Electronics plants stick small die-cut films and labels onto products moving down an assembly line. By hand the films go on crooked, and one person cannot keep pace. Line builders want a free-standing film applicator with its own conveyor and a four-axis Cartesian head. They set it between their own belts and connect power and air. It takes films from a reel, finds where film and product really lie, and presses each film down.

It works in two shifts, indoors, in clean air at 10 to 35 °C. One operator stands at the front to watch and type settings, and may walk round the machine to change reels. An emergency stop must halt the axes, and nothing may drop. The line builder guards the openings. Format parts may be exchanged between film sizes. We expect to sell 100 a year.

The maker builds special machines. It has sawing, welding, sheet-metal, milling, turning and grinding shops, and regular suppliers of castings, mouldings, extrusions, gears, springs, coatings, circuit boards and motion parts.

| Need | Target or limit |
|---|---|
| Output | 1,500 films an hour |
| Placing error | 0.2 mm at most |
| Products | up to 300 x 160 x 50 mm; 8 kg on the belt |
| Placing field | 190 mm along the belt x 150 mm across |
| Films | 12 to 40 mm long, up to 55 mm wide |
| Film supply | liner up to 80 mm wide; reels to 200 mm on 76 mm cores |
| Pressing force | 8 to 16 N |
| Payload, tool and film | 0.2 kg |
| Neighbouring belts | 920 mm high, adjustable by 10 mm each way |
| Conveyor | 1,500 mm long, plus up to 20 mm for tensioning; 200 mm/s |
| Body, with fittings | 850 wide, 1,050 deep, 2,100 mm high at most |
| Mass | 600 kg at most |
| Supply | 220 V, 50 Hz, 1,200 W; air at 0.5 to 0.7 MPa |

**Design reasoning**

**What 1,500 films an hour asks**

One film may take 3,600 / 1,500 = 2.4 s. I assume 800 mm/s across the belt, 400 mm/s vertically and 10 m/s² on both. The longest round trip has legs of 98, 260 and 358 mm and takes 1.14 s. Four vertical strokes, two of 62 mm at the feeder and two of 74 mm at the belt, take 0.84 s. That leaves 0.42 s for suction, exposure and pressing. The belt advances and the next film is peeled while the head is elsewhere.

**Decisions**

1. **Feeder behind the belt.** Pick-up, film camera and product lie almost in one line, so the long stroke is front to back (Y, 400 mm) and X needs only 215 mm. A feeder upstream of a 300 mm product would add about 300 mm to X. The beam's overhang would grow from 254 to some 550 mm, and its bending tenfold.

2. **A cantilever beam, no portal.** The Y axis stands at the right and the beam reaches left. A 5 kg head at the far end bends it by 50 x 254³ / (3 x 69,000 x 228,600) = 0.02 mm, counting only the 12.7 x 60 upright plate. A portal would save this and most of the roll on the Y guide, but needs a second guide aligned with the first and a post on the side where reels are loaded.

3. **A heavy welded cabinet.** Accelerating 12 kg at 10 m/s² pushes back with 120 N. On some 510 kg that is 0.2 m/s²; on a 150 kg profile frame it would be 0.8. The table is 25.4 mm steel. Corner posts are 76.2 mm deep in the direction of sway, and two more posts prop the bearer that crosses under the Y axis. A ground base plate, two riser legs and a ground bed carry the axis. The front uprights stand behind the belt, so products pass freely under the overhanging hood.

4. **Ball screws of 20 mm lead on X and Y.** 800 mm/s needs 2,400 rpm from a 3,000 rpm servo. A 10 mm lead would need 4,800. Z has a 10 mm lead: 400 mm/s is again 2,400 rpm.

| Axis | Needs | Has |
|---|---|---|
| Y | 12 kg x 10 m/s² = 120 N | 0.9 x 2π x 1.27 / 0.02 = 359 N |
| X | 5 kg x 10 m/s² = 50 N | 181 N from 0.64 N m |
| Z | 14 N pressing, plus the slide | 181 N from 0.32 N m |
| Turning | 0.006 N m for 0.2 kg, 720°/s in 0.1 s | 0.3 N m |
| Belt | 8 kg x 9.81 x 0.4 = 31 N | 3.3 N m x 18 / 24 / 0.0182 m = 136 N |

 The surplus on X and Y also covers rotor, screw and drag. Only Z needs a brake, as only Z can fall.

5. **Guides.** Y has two miniature rails 34 mm apart with four blocks. The overhang gives about 24 N m of roll: 24 / 0.034 / 2 = 350 N a block, against 4.61 kN. X has one size 15 rail. On Z, the 60 N thrust limit acts 83 mm out, 5 N m against the long block's 36 N m.

6. **Stopping at the ends.** On X and Y, limit sensors trip 1 mm past the travel, and 8 mm remain before the buffers. At peak thrust Y stops in 0.8² x 12 / (2 x 1,077) = 3.6 mm, before screw and rotor inertia and the response time, which have to be worked out against the 8 mm.

7. **A sprung suction nozzle.** The pad's 36 holes of 2.5 mm hold 177 mm² x 0.08 MPa = 14 N. A spring of 0.95 N/mm, compressed 9.7 mm as fitted, presses with 9 N, rising to 14 N over 5 mm of plunge. A product 1 mm higher therefore adds only about 1 N. A preloaded ball spline guides the plunge without letting the pad twist. A hollow-shaft stepper turns it directly, and vacuum passes through the shaft.

8. **Peeling.** The liner turns round a 30° stainless edge and the film runs on to a ribbed, PTFE-coated plate. A felt bar keeps the web taut. The pinch roller presses with 29.6 N x 31.5 / 33 = 28 N. The feeder is open to the left, so the web slides in sideways; reels are changed through the opening at the rear.

9. **Two cameras.** One in the hood locates the product. One under the table sees the film on the pad, so pick-up errors are corrected before placing.

10. **Conveyor.** A 250 mm belt runs on a stainless bed between two 20 x 40 profiles. A 93 rpm gearmotor drives it through 24 and 18 teeth: 124 rpm on a 36.4 mm pitch diameter gives 236 mm/s. Jack screws move three roller plates for tension and tracking; the fourth is the datum.

11. **Cables and hoses.** Lines for beam and head rise through a duct and pass the Y chain, with a bend radius of 72 mm; those for the head go on through the X chain, with 58 mm. The R motor's cable and the nozzle's hose are coiled in the head to follow Z. The stop button, or a guard switch, makes the servo amplifiers brake at once; 0.2 s later two contactors cut the drives. The Z brake's supply goes with them, so it closes.

**Making 100 a year**

- Frame tubes: sawn, drilled in jigs and welded. The table is drilled after welding, so its holes escape the distortion.
- Base plate and bed: ground on both faces. Riser legs: ends ground parallel.
- Axis bases and covers: aluminium extrusions. Rail seats and channel are milled in one holding.
- Housings, sliders, carriage plate, beam shelf and beam back: milled 6061. Bearing seat and motor pilot are bored from the same side.
- Panels, hood, trays and brackets: laser-cut; most are folded, with room at the bends.
- Rollers, rods, spools and nozzle sleeve: turned.
- Springs coiled; output board etched; pad face cut from rubber sheet.
- Bought: motors, amplifiers, screws, guides, bearings, couplings, chains, belts, cameras, PC, switchgear, pneumatics and feet.

**Assembly and service**

1. Weld and coat the frame; fit the feet.
2. Bolt on base plate and riser; fit film camera, duct and feeder.
3. Build the Y axis and tighten its nut holder last, with the carriage at the fixed bearing.
4. Add the beam, X axis and head; slide on the axis covers.
5. Fit chains, drawer and conveyor, then the electrics and wiring.
6. Lower the complete hood, wire a test switch to the guard terminals, close the panels, test the stop circuit and calibrate the cameras. The test switch comes off before delivery.

For greasing, four screws free each axis cover, which slides off over the end plate. The beam is first run forward, so that the X cover passes ahead of the left window.

**Check against the brief**

- Output: to be tested; motion takes 1.98 of 2.4 s.
- Placing error: to be tested. The open beam section also twists, by about 0.08 mm at the pad at far left, so calibration must map it along X.
- Products: met; a 50 mm product passes under the Y axis's bed with 9 mm to spare, and under the raised pad with 24 mm.
- Placing field: met in reach, 215 x 165 mm with the product against its guide at y 250. The belt camera sees 140 x 116 mm of it, so accuracy outside that is to be tested; a lens for 190 x 150 mm has to be chosen.
- Films: missed so far. This pad serves films from about 39 wide and 22 long to 46 x 30 mm. Smaller films leave holes open and larger ones are not pressed at their edges; both need format pads, which the model doesn't have. Their holes, and for the larger ones the room to turn beside the head's cover, have to be worked out and tested.
- Film supply: met; webs to 89 mm, reels to 200 mm.
- Pressing force: met at half plunge, 11.6 N and 1 N of O-ring drag, once the vacuum is released; while it is on, it draws the stem up with 2.3 N and takes that off. At full plunge, 15 of 16 N, the spring's tolerance has to be worked out.
- Payload: met; lifting 0.2 kg at 10 m/s² takes 4 N of the Z axis's 181 N.
- Belt height: met, 920 mm; the feet give 15 mm down and 22 up.
- Conveyor: met, 1,500 mm, or 1,516 with the jacks fully out; 236 mm/s.
- Body: met, 756 x 925 x 1,902 mm with the drawer shut.
- Mass: rated 600 kg; the parts add up to about 510 kg, to be weighed.
- Supply: 220 V met. Air isn't shown: the ejector's vacuum at 0.5 MPa has to be tested. Power is to be tested: nameplates total 1,358 W, though the servos do not all run at rating together. The cycle's real load must be calculated and, above 1,200 W, the accelerations cut.
- Emergency stop: X, Y and Z halt in 0.8 / 10 = 0.08 s, before the contactors open. The turning motor's driver gets no signal from the safety relay, only the later power cut, and needs one. That nothing drops isn't shown: the Z brake's supply must be cut before the drives', not with it, so that the brake bites in time, and the vacuum must stay on.
- Two shifts: the Y guide lasts (4,610 / 350)³ x 50 km = 114,000 km, at 17 km a day; the life of screws, belts and cables is still to be calculated.
- 10 to 35 °C: not shown. A Y screw 10 K warmer than the table grows 0.05 mm over 400 mm; this and the cabinet's heat need sums.

Front, rear and both belt passages are open and rely on the line builder's guards, as the brief provides; the rear frame has holes for one. The narrow Y rails magnify any give in the blocks twentyfold at the head's far end, mostly as a drop that the nozzle spring absorbs. This stays open: the rest must be summed against 0.2 mm, and the rails set wider if it is too much. At its left buffer, the X chain passes the hood cables by only about 5 mm, so the cables must move off the upright's inner face.

Reels are changed behind the rear guard, and with the stop button alone the axes would run on while someone reaches in. Six guard terminals on the DIN rail therefore put the two contacts of the line builder's guard switches in series with those of the stop button, so that opening the guard halts the axes too. The switches' cable comes down through the table's rear hole. With no switch connected, the drives stay dead.

design.py (build123d, millimetres) builds the pieces and their assembly, and ends with product, the parts list, where each made piece names the folder of its shop programs. Part 1 of 7:

FILE: design.py
"""Belt-line film applicator: a four-axis Cartesian suction head over a conveyor, on a welded cabinet.

x runs along the belt, y from the cabinet's front face to the back, z up from the floor.
A piece that is used once is built about the origin of its unit (frame, hood, conveyor, axis, head, feeder).
"""

import functools
import math
from types import SimpleNamespace
from typing import NamedTuple

from build123d import *


UP, DOWN, LEFT, RIGHT, FRONT, BACK = (0, 0, 1), (0, 0, -1), (-1, 0, 0), (1, 0, 0), (0, -1, 0), (0, 1, 0)
CUT = Mode.SUBTRACT
HANGING = (Align.CENTER, Align.CENTER, Align.MAX)
BOTH = (-1, 1)

# ---------------------------------------------------------------- stock and standards
T1, T1_5, T2, T2_3, T3 = 1.21, 1.52, 1.9, 2.28, 3.04  # sheet gauges
T5, T6, T8, T10, T13, T16, T19, T25, T32 = 4.76, 6.35, 7.94, 9.53, 12.7, 15.88, 19.05, 25.4, 31.75  # plate
GROUND_T = T32 - 0.5  # ground on both faces
PITCH = {2.5: 0.45, 3: 0.5, 4: 0.7, 5: 0.8, 6: 1, 8: 1.25, 10: 1.5, 16: 2}  # ISO 261 coarse
TAP_DRILL = {3: 2.5, 4: 3.3, 5: 4.2, 6: 5, 8: 6.8, 10: 8.5, 16: 14}
CLEAR = {2.5: 2.9, 3: 3.4, 4: 4.5, 5: 5.5, 6: 6.6, 8: 9, 10: 11}  # ISO 273 medium
COUNTERBORE = {2.5: 5, 3: 6.5, 4: 8, 5: 9.5, 6: 11}
CAP = {2.5: (4.5, 2), 3: (5.5, 2.5), 4: (7, 3), 5: (8.5, 4), 6: (10, 5), 8: (13, 6), 10: (16, 8)}  # ISO 4762: head, key
BUTTON = {3: (5.7, 2), 4: (7.6, 2.5), 5: (9.5, 3), 6: (10.5, 4)}  # ISO 7380: head, key
STANDARD = {"cap": "ISO4762", "button": "ISO7380", "flat": "ISO10642", "set": "ISO4026"}
WELD_PLAY = 0.9  # added to the holes of what is screwed to the welded frame
SHEET_BREAK, PLATE_BREAK = 0.3, 0.5  # cut edges that a hand meets are broken before bending, welding and coating
PRESS, FLOAT = 0.006, 0.3  # a bearing's journal is k5; a floating outer ring has room behind it
DRILL_POINT, REAMED = 0.3, 0.2  # height of a 118 degree point, in diameters; what a reamer takes
B6900, B6901, B696, B626, B608, B6000, B6001 = (10, 22, 6), (12, 24, 6), (6, 15, 5), (6, 19, 6), (8, 22, 7), (10, 26, 8), (12, 28, 8)  # bore, outside, width
BEARING_FLANGE = (26.5, 1.5)  # F6901

# ---------------------------------------------------------------- frame
CAB_W, CAB_D = 730, 850
TUBE, FLAT_TUBE, DEEP_TUBE, TUBE_WALL, TUBE_R, VENT = 38.1, 25.4, 76.2, 6.35, 3, 3.5  # posts and bearers are deep against the sway of the Y axis
FRAME_Z, TABLE_Z, HOOD_RAIL_Z, SILL_Z = 123, 780, 1320, 900
TABLE_UNDER = TABLE_Z - T25
FLOOR_Z = FRAME_Z + TUBE + T5  # top of the cabinet's floor
POST_X = (CAB_W - TUBE) / 2
INNER_X = CAB_W / 2 - TUBE
FRONT_ROW, REAR_ROW, UPRIGHT_Y = TUBE / 2, CAB_D - TUBE / 2, 404
TOP_RAIL_Z, LOW_RAIL_Z = TABLE_UNDER - FLAT_TUBE / 2, FRAME_Z + TUBE / 2
REAR_POST_Y = 520  # two posts prop the table under the Y axis
TABLE_BEARERS, FLOOR_BEARERS = (REAR_POST_Y, 725), (270, REAR_POST_Y)
MID_POST_X, MID_POST_Y = 270, 269  # carry the electrical plate
FLOOR_LAP = 18
FOOT_PLATE, FOOT_X, FOOT_Y, FOOT_D, FOOT_STUD, FOOT_NUT = 118, 283, 59, 112, 146, (16, 24, 14.8)
HOOD_RAIL_Y, KNEE, KNEE_T = 25, 50, 19.05
HOOD_STRIP = (25.4, 7.938)
REAR_OPENING, REAR_OPENING_Z = 604, 1270
GUARD_HOLES = [(s * 315, z) for s in BOTH for z in (855, 990, 1125, 1260)]  # for an optional rear guard
CABLE_HOLE, CABLE_HOLES = 32, [(-309, UPRIGHT_Y), (309, UPRIGHT_Y), (309, 785)]

# ---------------------------------------------------------------- panels and windows
PANEL_GAP, PANEL_FLANGE, WINDOW_T = 2.5, 16, 5
OPENING_H = TABLE_UNDER - FLAT_TUBE - FRAME_Z - TUBE
OPENING_Z = FRAME_Z + TUBE + OPENING_H / 2
FRONT_OPENING, SIDE_OPENING = CAB_W - 2 * TUBE, CAB_D - 2 * DEEP_TUBE
WINDOW_OPENING = (REAR_ROW - UPRIGHT_Y - TUBE, HOOD_RAIL_Z - SILL_Z)
LUG, LUG_L, LUG_IN = 12.7, 25, 15  # square bar, its length, and the screw's distance from the opening's edges
FAN, FAN_PITCH, FANS = 120, 105, [(-90, 170), (90, 170)]
ISOLATOR_AT, MAINS_AT, AIR_AT, REGULATOR_AT = (-240, -60), (-240, -190), (185, -60), (250, -70)  # on the rear panel
REGULATOR, PANEL_NUT = 44, (22, 27, 6)
TIE_HEIGHTS, TIE_W = (950, 1060, 1280), 3.6  # cable ties and clips on the front uprights
FLAT_CLIP, FLAT_CLIP_T = (30, 6, 10), 1  # room and length: on the left upright the cables lie in one layer, clear of the X chain's loop
FLAT_LANES = {2: -13, 3: -9, 5: -5, 1: 0, 0: 6, 6: 12}  # each cable's place in these clips, from the front

# ---------------------------------------------------------------- hood
HOOD_Z, HOOD_H, HOOD_R, HOOD_LIP, HOOD_REAR = 1315, 350, 60, 12, 46  # the lip leaves a finger's room to the head at its front buffer
HOOD_INNER = CAB_W / 2 + HOOD_STRIP[1]
MONITOR, SCREEN, MONITOR_Z, MONITOR_PROUD, MONITOR_BACK = (452, 262), (433, 238), 149, 3, 38
BRIDGE_Z, BRIDGE_H, BRIDGE_FLANGE, VESA = 176, 104, 20, 75  # VESA 75
BUTTON_Z, BUTTON_X, STOP_X, PANEL_HOLE = 96, (-327, -267, 267), 327, 22.3
LAMP_AT, LAMP_D, LAMP_CORE, LAMP_STEPS = (240, 760), 50, 45, (70, 118, 225, 237)  # heights of pole, body, lens and cap above the roof
CAMERA, CAMERA_L, LENS_D, LENS_L, CAMERA_HOLES = 29, 42, 30, 45, (11, 31)  # C-mount camera
BELT_CAMERA_X, BELT_CAMERA_Y, BELT_CAMERA_Z = -50, 170, 155  # its field of 140 x 116 lies within the nozzle's reach
FILM_CAMERA_Y, FILM_CAMERA_Z = 345, 742
HOOD_RUN_Z, HOOD_TIE_Y, BRIDGE_TIE_X = 1590, (260, 120, 410), (-300, -160)  # the cables run along the left wall and on top of the bridges

# ---------------------------------------------------------------- conveyor
CONVEYOR_L, BELT_W, BELT_T, BELT_Z = 1500, 250, 1.5, 920
PROFILE, SLOT, SLOT_LIP, SLOT_DEPTH = 20, 6.2, 1.8, 6.4  # 20 x 40 profile, slot 6
CONVEYOR_W = BELT_W + 4 + 2 * PROFILE
RAIL_END, ROLLER_D = 708, 34.925
RAIL_Z = round(BELT_Z - BELT_T - ROLLER_D / 2)
ROLLER_X = CONVEYOR_L / 2 - PROFILE
RAIL_ROWS = (PROFILE / 2, CONVEYOR_W - PROFILE / 2)
LEG_X, LEG_L = 290, RAIL_Z - PROFILE - TABLE_Z
GUSSET, GUSSET_HOLE, GUSSET_T = 28, 18, 3
ROLLER_PLATE_L, ROLLER_PLATE_HOLES = 56.5, (35, 50)
JACK, JACK_GAP = (12.7, 32), 4  # jack screws tension and track the belt: three of the roller plates go 4 in and 8 out
ROLLER_COLLAR, CENTRE_HOLE, CROWN, CROWN_L = 2, 4, 0.5, 40
GEARMOTOR_AT, GEARMOTOR_D, GEARMOTOR_L, GEARMOTOR_HOLES = (-622, -72), 82, 160, 66
MOTOR_TEETH, ROLLER_TEETH, TOOTH_PITCH, PULLEY_Y = 24, 18, 5, CONVEYOR_W + T8 + 1.5
DRIVE_END, DRIVE_FLAT, FLAT_DEPTH, PULLEY_SEAT = PULLEY_Y + 20, 9, 0.5, 9.97
MOTOR_PLATE_X, GUARD_GAP = -667, 3  # the motor plate closes the guard's inner side
GUARD, GUARD_EAR, GUARD_STANDOFF = (-722, -508, -163, 19.5), (-750, -24), 26
GUARD_SLANT, GUARD_LID, LID_HOLES = 12, (-750, -578), (-690, -620)
GUIDE, GUIDE_SLOTS, GUIDE_PIN_X = (-572, -297, 250, 330), (-550, -315), -449
OUTFEED_X, OUTFEED_H, OUTFEED_TILT = 590, 17, 12  # it looks down at the belt, so that flat work is seen

# ---------------------------------------------------------------- keyboard drawer
HOUSING_W, HOUSING_H, HOUSING_Y, HOUSING_FOOT = 448, 46, (12, 268), 16
SLIDE_T, SLIDE_H, SLIDE_L, SLIDE_Z, DRAWER_TRAVEL = 12.7, 35, 250, 23, 150
DRAWER_W = HOUSING_W - 2 * T1_5 - 2 * SLIDE_T
DRAWER_Y, DRAWER_Z, NOTCH_W, NOTCH_DEPTH = (14, 262), (3, 42), 38, 31

# ---------------------------------------------------------------- base plate and riser
BASE = (-200, 291, 298, 805)
BASE_Z = TABLE_Z + GROUND_T
Y_X, Y_Z, Y_POSE = 180, 1010, 554  # centre line and underside of the Y axis, and where its slider stands
RISER_W, RISER_D, RISER_Y = 57.15, 76.2, (385, 638)
Y_BED = (140, 690)
RISER_H = Y_Z - GROUND_T - BASE_Z
DUCT, DUCT_TOP, DUCT_HOLE = (201, 271, 300, 342), 990, (208, 266, 304, 338)
DUCT_TIE_AT, TIE_MOUNT = (260, 966), (9, 12, 6)

# ---------------------------------------------------------------- X and Y axes: x along the screw toward the motor, z up from the base
RAIL_12 = SimpleNamespace(w=12, h=8, pitch=25, d=3, sink=4.5, top=13, gap=3, block=(45.4, 27), holes=(20, 20), deep=3.5)
BLOCK_BODY = 0.64  # the share of a guide block's length that is steel; its end caps are plastic
RAIL_15M = SimpleNamespace(w=15, h=10, pitch=40, d=3, sink=4.5, top=16, gap=4, block=(42.1, 32), holes=(20, 25), deep=4)
RAIL_15 = SimpleNamespace(w=15, h=15, pitch=60, d=4, sink=5.3, top=28, gap=4.3, block=(61.4, 34), holes=(26, 26), deep=5)
SERVO_60 = SimpleNamespace(size=60, pilot=50, circle=70, d=5, shaft=14, out=30, flange=7)
SERVO_40 = SimpleNamespace(size=40, pilot=30, circle=46, d=4, shaft=8, out=25, flange=5)
AXIS_FLOOR, AXIS_WALL, TONGUE, HOUSING_FLANGE, SHOULDER, COVER_T, WING_GAP, WING = 7, 9, 10, 12, 3, 2.5, 1.5, 9.5
SENSOR_HOLES, SENSOR_DROP, SENSOR_GAP, FLAG_HOLES, FLAG_RISE, FLAG_W = 18, 14, 5, 10, 18, 12
LEDGE, REGISTER_PLAY, REGISTER_BAND, COVER_PLAY = 2, 0.025, 0.015, 0.3  # each rail lies against a milled shoulder; the tongues rest on these, between the milled walls
HOUSING_RELIEF = 0.5  # a housing is located by its tongue alone: its flange stands clear of what the base is screwed to
TRIP, OVERRUN, BUFFER = 1, 8, (30, 7, 8)  # the limit sensors trip beyond the travel, and the servos have the overrun to brake before the buffers
Y = SimpleNamespace(
    width=86, wall=22, start=-426, end=146, end_plate=8, housing=59, travel=(-340, 60), rail=RAIL_15M, rail_l=545, rails=(-17, 17), blocks=(-38, 38),
    ledges=((-34, -24.5), (24.5, 34)), pads=(-17, 17), register=TONGUE, crown=28, drop=2.5, cover_holes=25,
    slider=118, deck=7, axis=46.5, roof=64.5, wing=69, grooves=(-20, -10, 0, 10, 20), groove=3, end_holes=(6, 16), home=-15,
    screw=16, lead=20, fixed=B6001, floating=B6000, stub=10, lock=8, nut=(28, 48, 32, 10, 28, 38), holder=(-20, 8, 27), servo=SERVO_60, motor=91, retainer=(46, 38), coupling=(32, 28))
X = SimpleNamespace(
    width=60, wall=33, start=-208, end=103, end_plate=6, housing=55, travel=(-160, 55), rail=RAIL_15, rail_l=300, rails=(0,), blocks=(0,),
    ledges=((-10.3, -7.5),), pads=(0,), register=3, crown=0, drop=0, cover_holes=16.5,
    slider=62, deck=8, axis=57.5, roof=74, wing=79, grooves=(-23, 0, 23), groove=5, end_holes=(7, 20), home=-121,
    screw=12, lead=20, fixed=B608, floating=B626, stub=6, lock=6, nut=(24, 42, 28, 8, 25, 33), holder=(-14, 12, 23), servo=SERVO_60, motor=81, retainer=(38, 30), coupling=(32, 28))
for m in (X, Y):  # nut: body, flange, flats, flange thickness, body length, bolt circle
    m.seat = AXIS_FLOOR + m.rail.top  # the slider's underside
    m.middle = (m.start + m.end) / 2
    m.shoulder = m.end - TONGUE + SHOULDER  # where the fixed bearings begin
    m.face = m.end + m.housing  # where the motor seats
    m.thread_l = m.shoulder - (m.start + TONGUE - 1)
    m.cheek = m.width / 2 + WING_GAP + WING
    m.sensors = (m.travel[0] - TRIP - FLAG_W / 2, m.home, m.travel[1] + TRIP + FLAG_W / 2)
    m.skirt = m.seat + m.deck + 2  # the cover's lower edge
NIP = 0.2  # the fixed bearings stand proud of their seat by this, so that the retainer clamps them

# ---------------------------------------------------------------- beam and cable chains
CARRIAGE, SPACER, SHELF = (94, 262, 495, 625), (25, 262, 566, 640), (-160, 262, 563.5, 640)
CARRIAGE_CORNER = 25  # cut off for the head
SHELF_RELIEF, SHELF_RELIEF_R = 1, 10  # only the X base lies on the shelf: its housing and motor hang clear
CARRIAGE_Z = Y_Z + Y.wing
SHELF_Z = CARRIAGE_Z + T13 + T8
BEAM_Y, BEAM_Z = 596.5, SHELF_Z + T16 + X.width / 2  # back and middle of the X axis
BEAM_REAR, BEAM_STEP = BEAM_Y + T13, (115, 150, 1150)
CHAIN_H, CHAIN_PITCH, CHAIN_CHEEK, CHAIN_PIN, CHAIN_END, CHAIN_FLOOR, CHAIN_HOLE = 36, 45, 2, 12, 27, 6, 15
Y_CHAIN = SimpleNamespace(name="Y chain", width=50, r=72, links=14, middle=263, fixed=345, moving=614, z=1026, way=1)
X_CHAIN = SimpleNamespace(name="X chain", width=36, r=58, links=9, middle=634, fixed=-45, moving=15, z=1166, way=-1)
Y_TRAY, X_TRAY = (Y_CHAIN.fixed - 5, 745), (-210, -36)

# ---------------------------------------------------------------- head: origin at the foot of the back plate's front face
HEAD_W, HEAD_D, HEAD_H, HEAD_Z = 60, 111.5, 355, 1005
HEAD_Y = BEAM_Y - X.wing - T10
BACK_PLATE_H = X_CHAIN.z + 2 * X_CHAIN.r - HEAD_Z
NOZZLE_Y, PAD_Z = -83, 950 - HEAD_Z
Z = SimpleNamespace(
    axis=-34, travel=(-31, 44), rail=RAIL_12, rail_l=125, middle=76.5, block=69.5, buffers=(8.5, 144), slider=(45, 110), shoulder=189, face=238, thread_l=145,
    screw=10, lead=10, fixed=B696, floating=None, stub=5, lock=5, nut=(20, 36, 22, 5, 25, 28), servo=SERVO_40, motor=107, retainer=(29, 22.5), coupling=(19, 20))
Z_HOUSING, Z_SLIDER = (22, 56), (20, 48)  # half width, depth
Z_SENSOR, Z_SENSOR_X, Z_SENSOR_HOLE, Z_SENSOR_EYE = (8, 7.4, 23), 18.5, 15, 4  # they sense the guide block's steel flank: lower limit, and home at the top
Z.sensors = [round(Z.block + end + s * (BLOCK_BODY * Z.rail.block[0] / 2 + TRIP)) - Z_SENSOR_EYE for s, end in zip(BOTH, Z.travel)]
R_MOTOR, R_MOTOR_L, R_SHAFT, R_SHAFT_TAIL, NEMA17, NEMA17_PILOT = 42.3, 48, (8, 24), 5, 31, 22
UNION_D, UNION_HEX, UNION_L, UNION_STAY, STAY_T, STAY_AT = 12, 4, 24, 10, 0.5, (-15, 15)
THRUST = (8, 16, 5)  # it takes the pressing force past the R motor's own bearings
STEM_D, STEM_END, STEM_BORE, STEM_PLAY, SPLINE_NUT, BALL_TRACK, PLUNGE = 8, 6, 2.5, 0.05, (15, 25), (2, 0.8), 5  # ball spline
E_CLIP, KEYWAY = (6, 12, 0.7), (4.2, 12, 0.8)  # DIN 6799; the spline nut's keyway
SLEEVE_D, SLEEVE_ROOM, SLEEVE_STEP, SLEEVE_FLOOR, SLEEVE_PORT, SLEEVE_VENT = 21, 13, 9, 18, 3.5, 1.5
SPLINE_TOP, PISTON_L, O_GROOVE, O_GROOVE_Z = 1.3, 8.7, (4.2, 1.4), 10  # the greased O-ring is squeezed 10%, and drags about 1 N
PAD, PAD_R, PAD_FACE, PAD_SOCKET, PAD_GROOVE, PAD_FLAT = (46, 30, 16), 7, 2, 9, 4.2, 4  # fully lifted, the pad turns 2 clear of the cover
SHAFT_SEAL, STEM_SEAL, SQUEEZED = (4, 2), (4, 1), 0.8  # O-rings: bore and cord; the face seals keep this share of their cord
PAD_TOP, R_SHAFT_END = PAD_Z + PAD_FACE + PAD[2], Z.slider[0] - R_SHAFT[1]
SLEEVE_Z, SEAL_SEAT = (SPLINE_TOP - SPLINE_NUT[1], Z.slider[0] - T8 - THRUST[2]), R_SHAFT_END - SQUEEZED * SHAFT_SEAL[1]
STEM_FOOT, STEM_SHOULDER, STEM_FLAT = PAD_TOP - PAD_SOCKET + SQUEEZED * STEM_SEAL[1], SLEEVE_STEP - PLUNGE, STEM_END / 2 - FLAT_DEPTH
KEY_Z = SPLINE_TOP - SPLINE_NUT[1] / 2
NOZZLE_SPRING = SimpleNamespace(d=11, wire=0.8, coils=4, free=23, fitted=SLEEVE_Z[0] - PAD_TOP)  # 9 N as fitted against 2.3 N of vacuum, 14 N fully in
PAD_HOLE, PAD_PITCH, PAD_COUNT = 2.5, (4.5, 6.5), (9, 4)  # 177 mm2 hold 14 N at 0.8 bar of vacuum
GAUGE, GAUGE_Z = 30, 276
HEAD_TOP, R_MOTOR_TOP, COIL_Y = HEAD_Z + HEAD_H, HEAD_Z + Z.slider[0] + R_MOTOR_L, HEAD_Y - HEAD_D + 16

# ---------------------------------------------------------------- feeder: origin on the base plate under its front edge
FEEDER_Y, FEEDER_RIGHT, FEEDER_LEFT, FEEDER_L = 395, 48, -107, 400
DECK_Z = 932 - BASE_Z
DECK_SEAT = DECK_Z - T5
PICK_PLATE, PEEL_PLATE, PEEL_ANGLE, PEEL_LAND, CHEEK_L = (0, 61), (63, 132), 30, 0.6, 52  # behind the cheek all is open to the left, and the web is slid in sideways
FEEDER_FOOT = (-132, 82)
WEB, WEB_MOST, RUN_PLAY = (-47, 17), -72, 0.5  # the edges of the web as the feeder is set, and the left edge of the widest
GUIDE_ROD_AT, TAKE_UP_AT, SUPPLY_AT, PIVOT_AT = (180, 160), (220, 80), (352, 118), (96, 25)  # for a reel of 200 and a waste coil of 140
ROD_D, ROD_L, COLLAR_D, COLLAR_L, COLLAR_BORE = 19.05, 142, 28.575, 10, 19.2
DECK_ROD_AT = (153, DECK_Z + 10)  # it lays the web on the deck, and is the hold-down's hinge
HOLD_DOWN_Y, ARM_BOSS, ARM_BACK = 122, 13.5, 16
FELT, FELT_SQUEEZE = (100, 10, 6), 0.2  # the bar's own weight, 2 N, brakes the web, so that it lies taut on the peeling edge
BAR_Z, BAR_END = DECK_Z + FELT[2] - FELT_SQUEEZE, FEEDER_RIGHT - ROD_L
HOLD_DOWN_LIFT = 90 - math.degrees(math.atan2(GUIDE_ROD_AT[1] - DECK_ROD_AT[1], GUIDE_ROD_AT[0] - DECK_ROD_AT[0]) - math.acos((ARM_BACK + ROD_D / 2) / math.dist(GUIDE_ROD_AT, DECK_ROD_AT)))  # it leans on the guide rod, past upright
DRAW_AT, DRAW_D, PINCH_D, PINCH_L, PINCH_SQUEEZE, FEED_MOTOR_L, NEMA23, NEMA23_PILOT = (125, 58), 31.75, 20, 100, 0.15, 66, 47.14, 38.1
PINCH_AT = (DRAW_AT[0] - (DRAW_D + PINCH_D) / 2 + PINCH_SQUEEZE, DRAW_AT[1])
PINCH_ARMS = (FEEDER_RIGHT - RUN_PLAY, WEB_MOST - 2)  # their right faces
AXLE_L = PINCH_ARMS[0] - T8 - PINCH_ARMS[1]
PINCH_REACH, PINCH_OPEN, LEVER_W, LEVER_Z, LEVER_END = 41, 9, 19.05, PIVOT_AT[1] + 9, -135  # a thumb on the lever opens the nip by 5
PINCH_SPRING = SimpleNamespace(d=12.5, wire=1.2, coils=6, free=37, fitted=LEVER_Z - T10, at=(-20, PIVOT_AT[0] - PINCH_REACH + LEVER_W / 2))  # 30 N, which gives 28 N in the nip
FEED = SimpleNamespace(  # the draw roller's bearing housing: z toward the motor, from the side plate's outer face
    size=57, spigot=8, span=20, face=56, stub=8, servo=SimpleNamespace(shaft=8, out=21), coupling=(32, 28))
FEED.clip, DRAW_L = FEED.span + B6901[2] - FEED.spigot + 0.1, FEEDER_RIGHT + T10 - WEB_MOST + 1
CIRCLIP = (11.5, 1, 1.1)  # DIN 471 for 12: groove, thickness and the groove's width
SPOOL_D, CORE_D, SPOOL_FLANGE, SPOOL_BORE, SPOOL_L = 40, 76, 101.6, 19.5, ROD_L - COLLAR_L - 2 * RUN_PLAY  # the supply spool takes a 3 inch core
SPOOL_RIM = (FEEDER_RIGHT - RUN_PLAY - WEB[1] - 4, FEEDER_RIGHT - RUN_PLAY - WEB[1])  # both flanges lie in line with the guide collar
CLASP_D, CLASP_FROM, CLASP_LOOP, CLASP_GROOVE, CLASP_GRIP = 3, 40, 22, 2.2, 0.1  # the U-pin holds the liner's end; pulled out, it leaves the coil slack
WAVE_WASHER = (20.3, 28, 0.3, 0.9)  # the reel's brake: bore, outside, sheet and working height
CORD_D, CORD_X, DRAW_GROOVE, SPOOL_GROOVE = 4, 34, 28, 32  # round belt and its pitch diameters
SPOOL_GROOVE_Z = FEEDER_RIGHT - RUN_PLAY - CORD_X
TOWER, DECK_STEP = (305, 258), 138
FIBRE_AT, FIBRE_SLOT, NUT_SLOT = (-15, 35), (10, 54), (7.2, 2.4)  # the sensor is set to the film's front edge, for films 10 to 55 long
RIB_PITCH, RIB_GROOVE, RIB_COUNTS = 5, (4.2, 0.5), (10, 6)  # the film's adhesive lies on narrow ribs, left and right of the sensor

# ---------------------------------------------------------------- electrics: x across, y the height above the floor
PLATE_W, PLATE_Z = 600, (185, 705)
DRIVE_ROW, DIN_ROW, DUCT_ROWS, DUCT_L, DIN_X = 600, 418, (345, 490), 500, (-250, 100)
AMPLIFIER, DRIVER, LIGHT_UNIT, SPEED_UNIT, FILTER, SUPPLY, FEED_UNIT = (42, 150, 135), (34, 110, 76), (50, 110, 90), (50, 100, 90), (52, 85, 40), (215, 115, 30), (60, 56, 18)
AMPLIFIERS, DRIVERS = [(x, DRIVE_ROW) for x in (-225, -165, -105)], [(x, DRIVE_ROW) for x in (-40, 10)]
LIGHT_AT, SPEED_AT, FILTER_AT, SUPPLY_AT_PLATE = (70, DRIVE_ROW), (140, DRIVE_ROW), (215, DRIVE_ROW), (-130, 255)
DIN_UNITS = {"Breaker": (-210, (36, 82, 72)), "First contactor": (-160, (45, 78, 86)), "Second contactor": (-110, (45, 78, 86)), "Safety relay": (-64, (45, 100, 112)), "Terminal blocks": (-5, (70, 52, 46)), "Mains terminals": (58, (36, 52, 46)), "Guard terminals": (82, (11, 52, 46))}
TAB, TAB_T = 7, 2
BOARD, BOARD_T, BOARD_AT, BOARD_HOLES, BOARD_STANDOFF = (100, 70), 1.6, (160, DIN_ROW), (90, 60), 10
PC, PC_AT = (330, 380, 175), (-60, 580)


# ================================================================ features and fixings
def facing(point, way):
    """A place at point whose z looks along way."""
    return Plane(origin=point, z_dir=way).location


def frame(origin, x, z):
    return Plane(origin=origin, x_dir=x, z_dir=z).location


def square(pitch_x, pitch_y=None):
    return [(a * pitch_x / 2, b * (pitch_y or pitch_x) / 2) for a in BOTH for b in BOTH]


def polar(circle, angles):
    return [(circle / 2 * math.cos(math.radians(a)), circle / 2 * math.sin(math.radians(a))) for a in angles]


def block(x0, x1, y0, y1, z0, z1, mode=Mode.ADD):
    with Locations((min(x0, x1), min(y0, y1), min(z0, z1))):
        Box(abs(x1 - x0), abs(y1 - y0), abs(z1 - z0), align=Align.MIN, mode=mode)


def rod(d, z0, z1, at=Location(), mode=Mode.ADD):
    with Locations(at * Pos(0, 0, max(z0, z1))):
        Cylinder(d / 2, abs(z1 - z0), align=HANGING, mode=mode)


def bore(places, d, depth, start=0, point=False):
    """Holes that run down from each place, flat-bottomed or with a drill's point."""
    with Locations(*[p * Pos(0, 0, -start) for p in places]):
        Cylinder(d / 2, depth, align=HANGING, mode=CUT)
        if point:
            with Locations((0, 0, -depth)):
                Cone(0, d / 2, DRILL_POINT * d, align=HANGING, mode=CUT)


def cone(places, d, start=0):
    """A 90 degree countersink or lead-in, d across at its mouth."""
    with Locations(*[p * Pos(0, 0, -start) for p in places]):
        Cone(0, d / 2, d / 2, align=HANGING, mode=CUT)


def turned(outline):
    """Revolves the half section (radius, z) about z."""
    with BuildSketch(Plane.XZ) as section:
        Polygon(*outline, align=None)
    revolve(section.sketch, Axis.Z)


def prism(plane, outline, start, end, rounds=(), mode=Mode.ADD):
    """Extrudes a polygon along the plane's normal; rounds: (corner, radius)."""
    with BuildSketch(plane.offset(start)) as section:
        Polygon(*outline, align=None)
        for corner, radius in rounds:
            fillet(section.vertices().sort_by_distance(tuple(corner))[0], radius)
    extrude(section.sketch, end - start, dir=plane.z_dir, mode=mode)


def plate(x0, x1, y0, y1, z0, t, r=2, mode=Mode.ADD):
    corners = [(x0, y0), (x1, y0), (x1, y1), (x0, y1)]
    prism(Plane.XY, corners, z0, z0 + t, [(c, r) for c in corners if r], mode)


def fold(plane, corners, t, start, end, radii=None):
    """Folded sheet: corners lie on one face, the metal is to their left, and inside radii are t unless given."""
    ways = [(Vector(b) - Vector(a)).normalized() for a, b in zip(corners, corners[1:])]
    lefts = [Vector(-w.Y, w.X) for w in ways]
    shifts = [lefts[0], *[(a + b) / (1 + a.dot(b)) for a, b in zip(lefts, lefts[1:])], lefts[-1]]
    other = [(x + t * s.X, y + t * s.Y) for (x, y), s in zip(corners, shifts)]
    rounds = []
    for k in range(1, len(corners) - 1):
        r, turns_left = (radii or {}).get(k, t), ways[k - 1].cross(ways[k]).Z > 0
        rounds += [(corners[k], r + t * turns_left), (other[k], r + t * (not turns_left))]
    prism(plane, [*corners, *other[::-1]], start, end, rounds)


def break_edges(t, size):
    """Chamfers the edges where the faces of a sheet t thick meet its narrow cut faces; size 0 leaves it as cut."""
    if size:
        cut = [f for f in faces() if 2 * f.area < t * sum(e.length for e in f.edges())]
        rims = {e for f in cut for e in f.edges()}
        chamfer([e for f in faces() if f not in cut for e in f.edges() if e in rims], size)


def break_ends(axis, size):
    """Chamfers the sawn ends of a section; size 0 leaves it as cut."""
    if size:
        chamfer(faces().filter_by(axis).edges(), size)


class Screws(NamedTuple):
    """Like screws: their places on the outer face of what they clamp, in a unit's coordinates."""
    head: str
    d: int
    length: float
    grip: float
    sink: float
    places: list
    unit: Location

    def seen_from(self, unit):
        return self._replace(places=[unit.inverse() * self.unit * p for p in self.places], unit=unit)

    def only(self, *numbers):
        return self._replace(places=[self.places[k] for k in numbers])

    @property
    def seats(self):
        return [self.unit * p * Pos(0, 0, -self.sink) for p in self.places]


def screws(head, d, length, grip, way, points, unit=Location(), sink=0):
    return Screws(head, d, length, grip, sink, [facing(p, way) for p in points], unit)


def joined(*fixes):
    """Several rows of one screw as one, in the first row's unit."""
    return fixes[0]._replace(places=[p for f in fixes for p in f.seen_from(fixes[0].unit).places])


def clearance(*fixes, play=0):
    for fix in fixes:
        bore(fix.places, CLEAR[fix.d] + play, fix.grip)
        if fix.sink:
            bore(fix.places, COUNTERBORE[fix.d], fix.sink)
        if fix.head == "flat":
            cone(fix.places, 2.24 * fix.d + 0.1)


def tapped(*fixes, through=None):
    """The threads that the screws go into: through a wall, or blind and drilled three pitches deeper."""
    for fix in fixes:
        depth = through or math.ceil(fix.length + fix.sink - fix.grip + 1.5 * PITCH[fix.d])
        bore(fix.places, fix.d, depth, fix.grip)
        if not through:
            bore(fix.places, TAP_DRILL[fix.d], 3 * PITCH[fix.d], fix.grip + depth, point=True)


def dowels(d, length, grip, way, points, unit=Location()):
    return screws("dowel", d, length, grip, way, points, unit)


def doweled(*fixes):
    """Holes for dowel pins, through what lies on top."""
    for fix in fixes:
        bore(fix.places, fix.d, fix.grip)


def dowel_seats(*fixes, through=None):
    """The same holes in what lies below: through it, or blind and drilled a little deeper than they are reamed."""
    for fix in fixes:
        depth = through or math.ceil(fix.length - fix.grip + 1)
        bore(fix.places, fix.d, depth, fix.grip)
        if not through:
            bore(fix.places, fix.d - REAMED, 0.5, fix.grip + depth, point=True)


# ---------------------------------------------------------------- where the units stand
WORLD = Location()
TABLE = Pos(0, 0, TABLE_Z)
HOOD = Pos(0, 0, HOOD_Z)
CONVEYOR = Pos(0, 0, RAIL_Z)
FEEDER = Pos(0, FEEDER_Y, BASE_Z)
HEAD = Pos(0, HEAD_Y, HEAD_Z)
NOZZLE = HEAD * Pos(0, NOZZLE_Y, 0)
SPINDLE = NOZZLE * Rot(0, 0, -90)  # the key and the set screws face the front
ELECTRICS = frame((0, MID_POST_Y - TUBE / 2 - T5, 0), RIGHT, FRONT)
FRONT_PANEL, REAR_PANEL = frame((0, 0, OPENING_Z), RIGHT, FRONT), frame((0, CAB_D, OPENING_Z), LEFT, BACK)
SIDE_PANELS = [frame((s * CAB_W / 2, CAB_D / 2, OPENING_Z), (0, s, 0), (s, 0, 0)) for s in BOTH]
WINDOWS = [frame((s * CAB_W / 2, (UPRIGHT_Y + REAR_ROW) / 2, (SILL_Z + HOOD_RAIL_Z) / 2), (0, s, 0), (s, 0, 0)) for s in BOTH]
FEET = [Pos(s * FOOT_X, y, 0) * Rot(0, 0, 90 - 90 * s) for s in BOTH for y in (FOOT_Y, CAB_D - FOOT_Y)]
HOOD_STRIPS = [frame((s * CAB_W / 2, (HOOD_RAIL_Y + CAB_D) / 2, HOOD_RAIL_Z + TUBE / 2), BACK, (s, 0, 0)) for s in BOTH]
BRIDGES = [HOOD * Pos(0, y, BRIDGE_Z) for y in (MONITOR_BACK, BELT_CAMERA_Y + CAMERA / 2)]
BELT_CAMERA = HOOD * frame((BELT_CAMERA_X, BELT_CAMERA_Y, BELT_CAMERA_Z), LEFT, DOWN)
FILM_CAMERA = Pos(0, FILM_CAMERA_Y, FILM_CAMERA_Z)
BUTTONS = [HOOD * frame((x, 0, BUTTON_Z), RIGHT, FRONT) for x in BUTTON_X]
STOP = HOOD * frame((STOP_X, 0, BUTTON_Z), RIGHT, FRONT)
LAMP = HOOD * Pos(*LAMP_AT, HOOD_H)
RISERS = [Pos(Y_X, y, BASE_Z) for y in RISER_Y]
Y.unit, X.unit = frame((Y_X, Y_POSE, Y_Z), BACK, UP), frame((0, BEAM_Y, BEAM_Z), RIGHT, FRONT)
for m in (X, Y):
    m.line = m.unit * frame((0, 0, m.axis), BACK, RIGHT)  # z along the ball screw
    m.nut_at = m.holder[1]
    m.sensor_places = [m.unit * Pos(x, m.width / 2, m.wall - SENSOR_DROP) for x in m.sensors]
    m.flag_place = m.unit * Pos(0, m.cheek, m.wall + FLAG_RISE)
Z.line, Z.nut_at = HEAD * Pos(0, Z.axis, 0), Z.slider[1]
Z.guide = HEAD * frame((0, 0, 0), UP, FRONT)
Y_CHAIN.unit = frame((Y_CHAIN.middle, Y_CHAIN.fixed + CHAIN_END, Y_CHAIN.z + CHAIN_H / 2), BACK, RIGHT)  # at the first pin: x toward the loop, y up
X_CHAIN.unit = frame((X_CHAIN.fixed - CHAIN_END, X_CHAIN.middle, X_CHAIN.z + CHAIN_H / 2), LEFT, BACK)
ROLLERS = [CONVEYOR * frame((s * ROLLER_X, 0, 0), UP, BACK) for s in BOTH]  # drive, idler
ROLLER_PLATES = [[CONVEYOR * frame((s * ROLLER_X, y, 0), (-s, 0, 0), way) for y, way in ((0, FRONT), (CONVEYOR_W, BACK))] for s in BOTH]
GEARMOTOR = CONVEYOR * frame((GEARMOTOR_AT[0], CONVEYOR_W, GEARMOTOR_AT[1]), UP, BACK)
GUSSETS = [[frame((s * LEG_X + side * PROFILE, y, z), (side, 0, 0), way) for s in BOTH for y in RAIL_ROWS for side in BOTH] for z, way in ((TABLE_Z, UP), (TABLE_Z + LEG_L, DOWN))]
SLIDES = [TABLE * frame((s * (HOUSING_W / 2 - T1_5), DRAWER_Y[0], SLIDE_Z), BACK, (-s, 0, 0)) for s in BOTH]
ACROSS = lambda x, at: FEEDER * frame((x, *at), UP, LEFT)
RODS = [ACROSS(FEEDER_RIGHT, at) for at in (GUIDE_ROD_AT, TAKE_UP_AT, SUPPLY_AT, DECK_ROD_AT, PIVOT_AT)]
TAKE_UP, SUPPLY_SPOOL, REEL_FLANGE = RODS[1] * Pos(0, 0, RUN_PLAY), RODS[2], ACROSS(WEB[0], SUPPLY_AT)
SUPPLY_L = ROD_L - COLLAR_L - WAVE_WASHER[3]
COLLARS = [ACROSS(WEB[1] + COLLAR_L, GUIDE_ROD_AT), *[r * Pos(0, 0, ROD_L - COLLAR_L) for r in RODS[1:3]], ACROSS(WEB[0], GUIDE_ROD_AT),
           ACROSS(FEEDER_RIGHT - T19 - 2 * RUN_PLAY, DECK_ROD_AT), ACROSS(PINCH_ARMS[1] - T8 - RUN_PLAY, PIVOT_AT)]
DRAW, PINCH = ACROSS(FEEDER_RIGHT + T10, DRAW_AT), ACROSS(PINCH_ARMS[0] - T8, PINCH_AT)
FEED.line = FEEDER * frame((FEEDER_RIGHT + T10, *DRAW_AT), UP, RIGHT)
FEED_MOTOR = DRAW * Pos(0, 0, -FEED.face)
DRAW_BEARINGS = [FEED.line * Pos(0, 0, -FEED.spigot), FEED.line * Pos(0, 0, FEED.span + B6901[2] - FEED.spigot) * Rot(180, 0, 0)]
FEED_UNIT_AT = FEEDER * frame((FEEDER_RIGHT, (TOWER[0] + FEEDER_L) / 2, TOWER[1] - 45), FRONT, LEFT)
R_MOTOR_AT = SPINDLE * Pos(0, 0, Z.slider[0]) * Rot(180, 0, 0)
UNION = NOZZLE * Pos(0, 0, Z.slider[0] + R_MOTOR_L + R_SHAFT_TAIL)
Z_SENSORS = [HEAD * Pos(Z_SENSOR_X, 0, z) for z in Z.sensors]
FIBRE_AMPLIFIER = frame((INNER_X, UPRIGHT_Y - 8, 1121), FRONT, LEFT)
MONITOR_AT = HOOD * frame((0, 0, MONITOR_Z), RIGHT, FRONT)
OUTFEED = CONVEYOR * Pos(OUTFEED_X, CONVEYOR_W, PROFILE) * Rot(OUTFEED_TILT, 0, 0) * Pos(0, 9, T3)
POST_TIES = [frame((INNER_X, UPRIGHT_Y + 15, z), BACK, LEFT) for z in TIE_HEIGHTS]
FLAT_CLIPS = [frame((-INNER_X, UPRIGHT_Y, z), BACK, RIGHT) for z in TIE_HEIGHTS]
WALL_TIES = [frame((-HOOD_INNER, y, HOOD_RUN_Z), UP, RIGHT) for y in HOOD_TIE_Y[:2]] + [frame((-HOOD_INNER, HOOD_TIE_Y[2], HOOD_RUN_Z - 110), FRONT, RIGHT)]
BRIDGE_TIES = [[bridge * frame((x, BRIDGE_FLANGE - 8, BRIDGE_H / 2), BACK, UP) for x in BRIDGE_TIE_X] for bridge in BRIDGES]
DUCT_TIE = frame((DUCT_TIE_AT[0], DUCT[2] + T3, DUCT_TIE_AT[1]), RIGHT, BACK)
JACKS = [u * Pos(ROLLER_PLATE_L + JACK_GAP, 0) for u in (ROLLER_PLATES[0][0], *ROLLER_PLATES[1])]  # the rear drive plate is the datum
ON_REAR = lambda at: REAR_PANEL * Pos(*at, 0)


def chain_pins(c, travel=0):
    """The pins of a cable chain, in its own plane, with the carriage moved by travel."""

    def on_path(s, loop):
        turn = min(max(s - loop, 0), math.pi * c.r) / c.r
        return Vector(min(s, loop) + c.r * math.sin(turn) - max(s - loop - math.pi * c.r, 0), c.r - c.r * math.cos(turn))

    loop = c.links * CHAIN_PITCH / 3
    for _ in range(8):  # the loop rolls until the last pin lies at the carriage
        s, pins = 0, [Vector()]
        for _ in range(c.links):
            for _ in range(5):
                s += CHAIN_PITCH - (on_path(s, loop) - pins[-1]).length
            pins.append(on_path(s, loop))
        loop += (c.way * (c.moving + travel - c.fixed) - pins[-1].X) / 2
    return pins


def chain_headings(pins):
    return [abs(math.degrees(math.atan2((b - a).Y, (b - a).X))) for a, b in zip(pins, pins[1:])]


def chain_bends(c, travel=0):
    headings = chain_headings(chain_pins(c, travel))
    return [b - a for a, b in zip([0, *headings], headings)]


def cross_tube(y, z):
    return frame((-INNER_X, y, z), FRONT, RIGHT)


def side_tube(side, y, z):
    return frame((side * POST_X, y, z), RIGHT, BACK)


def buffers(m):
    reach = m.slider / 2 + TRIP + OVERRUN + BUFFER[2]
    return [m.unit * frame((x, y, m.seat + m.deck / 2), BACK, way) for x, way in ((m.travel[0] - reach, RIGHT), (m.travel[1] + reach, LEFT)) for y in m.pads]


def corner_screws(width, height, t, units):
    return joined(*[screws("button", 5, 12, t, UP, square(width - 2 * LUG_IN, height - 2 * LUG_IN), u) for u in units])


def tab_screws(size, units, length=6):
    return joined(*[screws("button", 4, length, TAB_T, UP, [(0, s * (size[1] / 2 + TAB), TAB_T) for s in BOTH], u) for u in units])


def rail_holes(rail, length):
    count = int((length - 10) // rail.pitch) + 1
    return [(k - (count - 1) / 2) * rail.pitch for k in range(count)]


# ---------------------------------------------------------------- screws: frame, hood and drawer
PANEL_FIX = [corner_screws(FRONT_OPENING, OPENING_H, T2_3, [u]) for u in (FRONT_PANEL, REAR_PANEL)] + [corner_screws(SIDE_OPENING, OPENING_H, T2_3, SIDE_PANELS)]
WINDOW_FIX = corner_screws(*WINDOW_OPENING, WINDOW_T, WINDOWS)
LUGS = [u * Pos(x, y, -t) * Rot(0, 0, 180 * (x < 0)) for units, (w, h), t in (((FRONT_PANEL, REAR_PANEL), (FRONT_OPENING, OPENING_H), T2_3), (SIDE_PANELS, (SIDE_OPENING, OPENING_H), T2_3), (WINDOWS, WINDOW_OPENING, WINDOW_T))
        for u in units for x, y in square(w - 2 * LUG_IN, h - 2 * LUG_IN)]
HOOD_FIX = joined(*[screws("button", 6, 8, T2, UP, [(x, 0, HOOD_STRIP[1] + T2) for x in (-330, 0, 330)], u) for u in HOOD_STRIPS])
MONITOR_FIX = screws("cap", 4, 8, T2, BACK, [(x, T2, z) for x, z in square(VESA)], BRIDGES[0])
BELT_CAMERA_FIX, FILM_CAMERA_FIX = [screws("cap", 3, 6, t, BACK, [(0, CAMERA / 2 + t, -z) for z in CAMERA_HOLES], u) for t, u in ((T2, BELT_CAMERA), (T3, FILM_CAMERA))]
CAMERA_BRACKET_FIX = screws("cap", 5, 12, T3, DOWN, [(s * 14, FILM_CAMERA_Y + 42, -T25 - T3) for s in BOTH], TABLE)
HOUSING_FIX = screws("button", 4, 10, T1_5, UP, [(s * (HOUSING_W / 2 + 9.5), y, T1_5) for s in BOTH for y in (60, 220)], TABLE)
SLIDE_FIX = joined(*[screws("button", 4, 5, T1_5, DOWN, [(x, 0, -T1_5) for x in (35, 215)], u) for u in SLIDES])
DRAWER_FIX = joined(*[screws("button", 4, 6, T1, UP, [(x, 0, SLIDE_T + T1) for x in (45, 205)], u) for u in SLIDES])
BASE_FIX = screws("cap", 10, 50, GROUND_T, UP, [(x, y, GROUND_T) for x, y in ((-170, 340), (-170, 770), (255, 770), (255, 450))], TABLE)
RISER_FIX = joined(*[screws("cap", 10, 75, T25 + GROUND_T, DOWN, [(0, s * 18, -T25 - GROUND_T) for s in BOTH], u) for u in RISERS])
BED_FIX = joined(*[screws("flat", 8, 45, GROUND_T, UP, [(0, s * 18, RISER_H + GROUND_T) for s in BOTH], u) for u in RISERS])
DUCT_FIX = screws("button", 4, 10, T3, UP, [(DUCT[1] + 12, y, GROUND_T + T3) for y in (DUCT[2] + 17, DUCT[3] - 7)], TABLE)
DUCT_TIE_FIX = screws("button", 4, 8, T3, DOWN, [(0, 0, -T3)], DUCT_TIE)
AMPLIFIER_FIX = screws("cap", 3, 14, 10, UP, [(0, s * 30, 10) for s in BOTH], FIBRE_AMPLIFIER)

# ---------------------------------------------------------------- screws: conveyor (what is screwed to the profiles goes into slot nuts)
GUSSET_FOOT_FIX = joined(*[screws("cap", 5, 12, GUSSET_T, UP, [(GUSSET_HOLE, 0, GUSSET_T)], u) for u in GUSSETS[0]])
GUSSET_RAIL_FIX = joined(*[screws("cap", 5, 8, GUSSET_T, UP, [(GUSSET_HOLE, 0, GUSSET_T)], u) for u in GUSSETS[1]])
GUSSET_LEG_FIX = [joined(*[screws("cap", 5, 8, GUSSET_T, RIGHT, [(GUSSET_T, 0, GUSSET_HOLE)], u) for u in row]) for row in GUSSETS]
WASHER = (5.3, 10, 1)  # ISO 7089 M5
BED_GRIP = T1_5 + WASHER[2]
BELT_BED_FIX = joined(*[screws("button", 5, 8, BED_GRIP, way, [(x, y, -PROFILE / 2) for x in (-640, -215, 215, 640)], CONVEYOR) for y, way in ((PROFILE + BED_GRIP, BACK), (CONVEYOR_W - PROFILE - BED_GRIP, FRONT))])
ROLLER_PLATE_FIX = joined(*[screws("cap", 5, 8, T8, UP, [(x, s * PROFILE / 2, T8) for x in ROLLER_PLATE_HOLES for s in BOTH], u, sink=5) for pair in ROLLER_PLATES for u in pair])
JACK_BLOCK_FIX = joined(*[screws("cap", 5, 8, T8, UP, [(JACK[0] / 2, s * PROFILE / 2, T8) for s in BOTH], u, sink=5) for u in JACKS])
JACK_FIX = joined(*[screws("set", 4, 25, 0, RIGHT, [(25 - JACK_GAP, 0, T8 / 2)], u) for u in JACKS])
MOTOR_PLATE_FIX = screws("cap", 5, 12, T6, BACK, [(x, CONVEYOR_W + T6, s * PROFILE / 2) for x in (-640, -585) for s in BOTH], CONVEYOR)
GEARMOTOR_FIX = screws("cap", 5, 16, T6, UP, [(x, y, T6) for x, y in square(GEARMOTOR_HOLES)], GEARMOTOR)
GUARD_Y = CONVEYOR_W + T6 + GUARD_STANDOFF
GUARD_FIX = screws("button", 4, 8, T1, BACK, [(x, GUARD_Y + T1, z) for x, z in ((GUARD[1] - 14, -35), (GUARD[1] - 14, GUARD[2] + 14), (GUARD[0] + 14, GUARD[2] + 14))], CONVEYOR)
LID_FIX = screws("button", 5, 8, T3, UP, [(x, RAIL_ROWS[1], PROFILE + T3) for x in LID_HOLES], CONVEYOR)
GUIDE_FIX = screws("cap", 5, 12, T6, UP, [(x, RAIL_ROWS[1], PROFILE + T6) for x in GUIDE_SLOTS], CONVEYOR)
GUIDE_PIN_FIX = screws("cap", 5, 6, 0, UP, [(GUIDE_PIN_X, GUIDE[3] - 10, PROFILE + T6)], CONVEYOR)
OUTFEED_BRACKET_FIX = screws("button", 5, 8, T3, UP, [(OUTFEED_X + x, RAIL_ROWS[1], PROFILE + T3) for x in (24, 39)], CONVEYOR)
OUTFEED_FIX = screws("cap", 3, 20, OUTFEED_H, UP, [(s * 11, 0, OUTFEED_H) for s in BOTH], OUTFEED)
PULLEYS = [u * Pos(0, 0, PULLEY_Y - y) for u, y in ((ROLLERS[0], 0), (GEARMOTOR, CONVEYOR_W))]
PULLEY_FIX = [screws("set", 4, 5, 0, RIGHT, [(9.5, 0, 16)], u) for u in PULLEYS]


def slot_nuts(fix, along):
    """A nut under each screw, lying along the slot."""
    return [frame((s * Pos(0, 0, fix.sink - fix.grip - SLOT_LIP)).position, along, Plane(s).z_dir) for s in fix.seats]


RAIL_NUTS = [p for fix in (GUSSET_RAIL_FIX, BELT_BED_FIX, ROLLER_PLATE_FIX, JACK_BLOCK_FIX, MOTOR_PLATE_FIX, LID_FIX, GUIDE_FIX, OUTFEED_BRACKET_FIX) for p in slot_nuts(fix, RIGHT)]
LEG_NUTS = [p for fix in GUSSET_LEG_FIX for p in slot_nuts(fix, UP)]

# ---------------------------------------------------------------- screws: axes
for m, rail_screw, block_screw, block_sink, d, holder_screw, holder_sink, holder_x in ((Y, 10, 6, 4, 5, 35, 5.3, -11), (X, 16, 8, 4.4, 4, 30, 6.5, -7)):
    deck, holder_top = m.seat + m.deck, m.roof - 1
    m.rail_fix = screws("cap", m.rail.d, rail_screw, m.rail.h, UP, [(m.middle + x, y, AXIS_FLOOR + m.rail.h) for y in m.rails for x in rail_holes(m.rail, m.rail_l)], m.unit, m.rail.sink)
    m.block_fix = screws("cap", m.rail.d, block_screw, m.deck, UP, [(x + a, y + b, deck) for y in m.rails for x in m.blocks for a, b in square(*m.rail.holes)], m.unit, block_sink)
    m.holder_fix = screws("cap", d, holder_screw, holder_top - deck, UP, [(holder_x, s * (m.holder[2] - d - 1.5), holder_top) for s in BOTH], m.unit, holder_sink)
    ends = [(s * (m.width - AXIS_WALL) / 2, z) for s in BOTH for z in m.end_holes]
    m.end_fix = screws("button", 4, 16, m.end_plate, LEFT, [(m.start - m.end_plate, *p) for p in ends], m.unit)
    m.housing_fix = screws("cap", 4, 20, HOUSING_FLANGE, RIGHT, [(m.end + HOUSING_FLANGE, *p) for p in ends], m.unit)
    m.cover_fix = screws("button", 3, 8, COVER_T, UP, [(x, s * m.cover_holes, m.roof + COVER_T) for x in (m.start + TONGUE / 2, m.end - TONGUE / 2) for s in BOTH], m.unit)
    m.sensor_fix = joined(*[screws("cap", 3, 6, 2, BACK, [(s * SENSOR_HOLES / 2, 2, 0) for s in BOTH], u) for u in m.sensor_places]).seen_from(m.unit)
    m.flag_fix = screws("button", 3, 6, T2, BACK, [(s * FLAG_HOLES / 2, T2, 0) for s in BOTH], m.flag_place)
    m.wing_holes = square(m.slider - 22, 2 * m.cheek - WING)
for m, d, length, motor_screw in ((Y, 4, 16, 16), (X, 4, 16, 16), (Z, 3, 10, 12)):
    m.clamp = m.shoulder + 2 * m.fixed[2]  # where the fixed bearings end
    m.nut_fix = screws("cap", d, length, m.nut[3], UP, [(*p, m.nut_at + m.nut[3]) for p in polar(m.nut[5], (30, 150, 210, 330))], m.line)
    m.retainer_fix = screws("cap", 3, 10, T3, UP, [(*p, m.clamp + T3) for p in polar(m.retainer[1], (45, 135, 225, 315))], m.line)
    m.motor_fix = screws("cap", m.servo.d, motor_screw, m.servo.flange, UP, [(*p, m.face + m.servo.flange) for p in polar(m.servo.circle, (45, 135, 225, 315))], m.line)
for m, hub_screw, hub_x in ((Y, (4, 12), 11), (X, (4, 12), 11), (Z, (2.5, 8), 6.3), (FEED, (4, 12), 11)):
    m.coupling_at = m.face - m.servo.out - m.coupling[1] / 2 + 3
    m.hub = m.coupling[1] / 2 - 3
    m.hub_fix = screws("cap", *hub_screw, 15.5, BACK, [(hub_x, 15, z) for z in (m.hub / 2, m.coupling[1] - m.hub / 2)], m.line * Pos(0, 0, m.coupling_at), 15 - hub_screw[0])
Y.base_fix = screws("button", 6, 16, AXIS_FLOOR, UP, [(y - Y_POSE, 0, AXIS_FLOOR) for y in (165, 255, 345, 450, 560, 678)], Y.unit)
X.base_fix = screws("button", 5, 16, AXIS_FLOOR, UP, [(x, s * 15.5, AXIS_FLOOR) for x in (-142, -30, 70) for s in BOTH], X.unit)
Y.wing_fix = screws("flat", 5, 20, T13, UP, [(x, y, Y.wing + T13) for x, y in Y.wing_holes], Y.unit)
X.wing_fix = screws("cap", 4, 12, T10, UP, [(x, y, X.wing + T10) for x, y in X.wing_holes], X.unit, sink=4.4)
Y.base_dowels = dowels(5, 16, AXIS_FLOOR, UP, [(y - Y_POSE, 0, AXIS_FLOOR) for y in (210, 595)], Y.unit)
Y.wing_dowels = dowels(4, 20, T13, UP, [(s * 30, -s * (Y.cheek - WING / 2), Y.wing + T13) for s in BOTH], Y.unit)
X.wing_dowels = dowels(4, 16, T10, UP, [(s * 10, -s * (X.cheek - WING / 2), X.wing + T10) for s in BOTH], X.unit)

# ---------------------------------------------------------------- screws: beam, chains and head
SHELF_FIX = screws("cap", 6, 35, T16 + T8, UP, [(x, y, SHELF_Z + T16) for x, y in ((108, 618), (180, 618), (248, 618), (168, 580), (248, 580))], sink=SHELF_RELIEF)
SHELF_DOWELS = dowels(5, 35, T16 + T8, UP, [(x, y, SHELF_Z + T16) for x, y in ((145, 618), (214, 578))])
BEAM_DOWELS = dowels(5, 24, T16, DOWN, [(x, BEAM_Y + T13 / 2, SHELF_Z) for x in (-85, 175)])
BEAM_BACK_FIX = screws("flat", 6, 25, T16, DOWN, [(x, BEAM_Y + T13 / 2, SHELF_Z) for x in (-115, -55, 10, 140, 205)])
Y_TRAY_FIX = screws("button", 4, 6, T1_5, RIGHT, [(Y_X + Y.width / 2 + T1_5, y, Y_Z + 4.5) for y in (380, 530, 665)])
X_TRAY_FIX = screws("button", 4, 10, T1_5, BACK, [(x, BEAM_REAR + T1_5, BEAM_Z + 3) for x in (-128, -72)])
Y_BRACKET_FIX = screws("button", 4, 10, T3, BACK, [(253, BEAM_REAR + T3, z) for z in (1127, 1143)])
X_BRACKET_FIX = screws("button", 4, 10, T3, BACK, [(s * 14, T10 + T3, BACK_PLATE_H - 16) for s in BOTH], HEAD)
for c in (X_CHAIN, Y_CHAIN):
    c.pins, c.bends, c.bend = chain_pins(c), chain_bends(c), math.degrees(2 * math.asin(CHAIN_PITCH / 2 / c.r)) + 1
    c.places = [c.unit * Location(pin, heading) for pin, heading in zip(c.pins, chain_headings(c.pins))]
    c.ends = [c.unit * Pos(-CHAIN_PITCH, 0), c.unit * Location(c.pins[-1], 180)]
    c.fixed_fix, c.moving_fix = [screws("button", 4, length, t, (0, side, 0), [(x, side * (CHAIN_H / 2 + t), s * (c.width / 2 - 11)) for s in BOTH], place)
                                 for place, x, side, t, length in zip(c.ends, (CHAIN_PITCH - CHAIN_HOLE, CHAIN_HOLE), BOTH, (T1_5, T3), (6, 8))]
    c.ties = [c.ends[0] * Pos(CHAIN_PITCH - CHAIN_END - 3, 0) * Rot(0, 0, 180), c.ends[1] * Pos(CHAIN_END + 3, 0)]
Z.rail_fix = screws("cap", 3, 10, Z.rail.h, UP, [(Z.middle + x, 0, Z.rail.h) for x in rail_holes(Z.rail, Z.rail_l)], Z.guide, Z.rail.sink)
Z.block_fix = screws("cap", 3, 10, Z_SLIDER[1] - Z.rail.top, UP, [(Z.block + x, y, Z_SLIDER[1]) for x, y in square(*Z.rail.holes)], Z.guide, sink=28)
Z.housing_fix = screws("button", 4, 16, T10, BACK, [(s * 14, T10, z) for s in BOTH for z in (198, 222)], HEAD)
Z.housing_dowels = dowels(5, 16, T10, BACK, [(s * 14, T10, 210) for s in BOTH], HEAD)
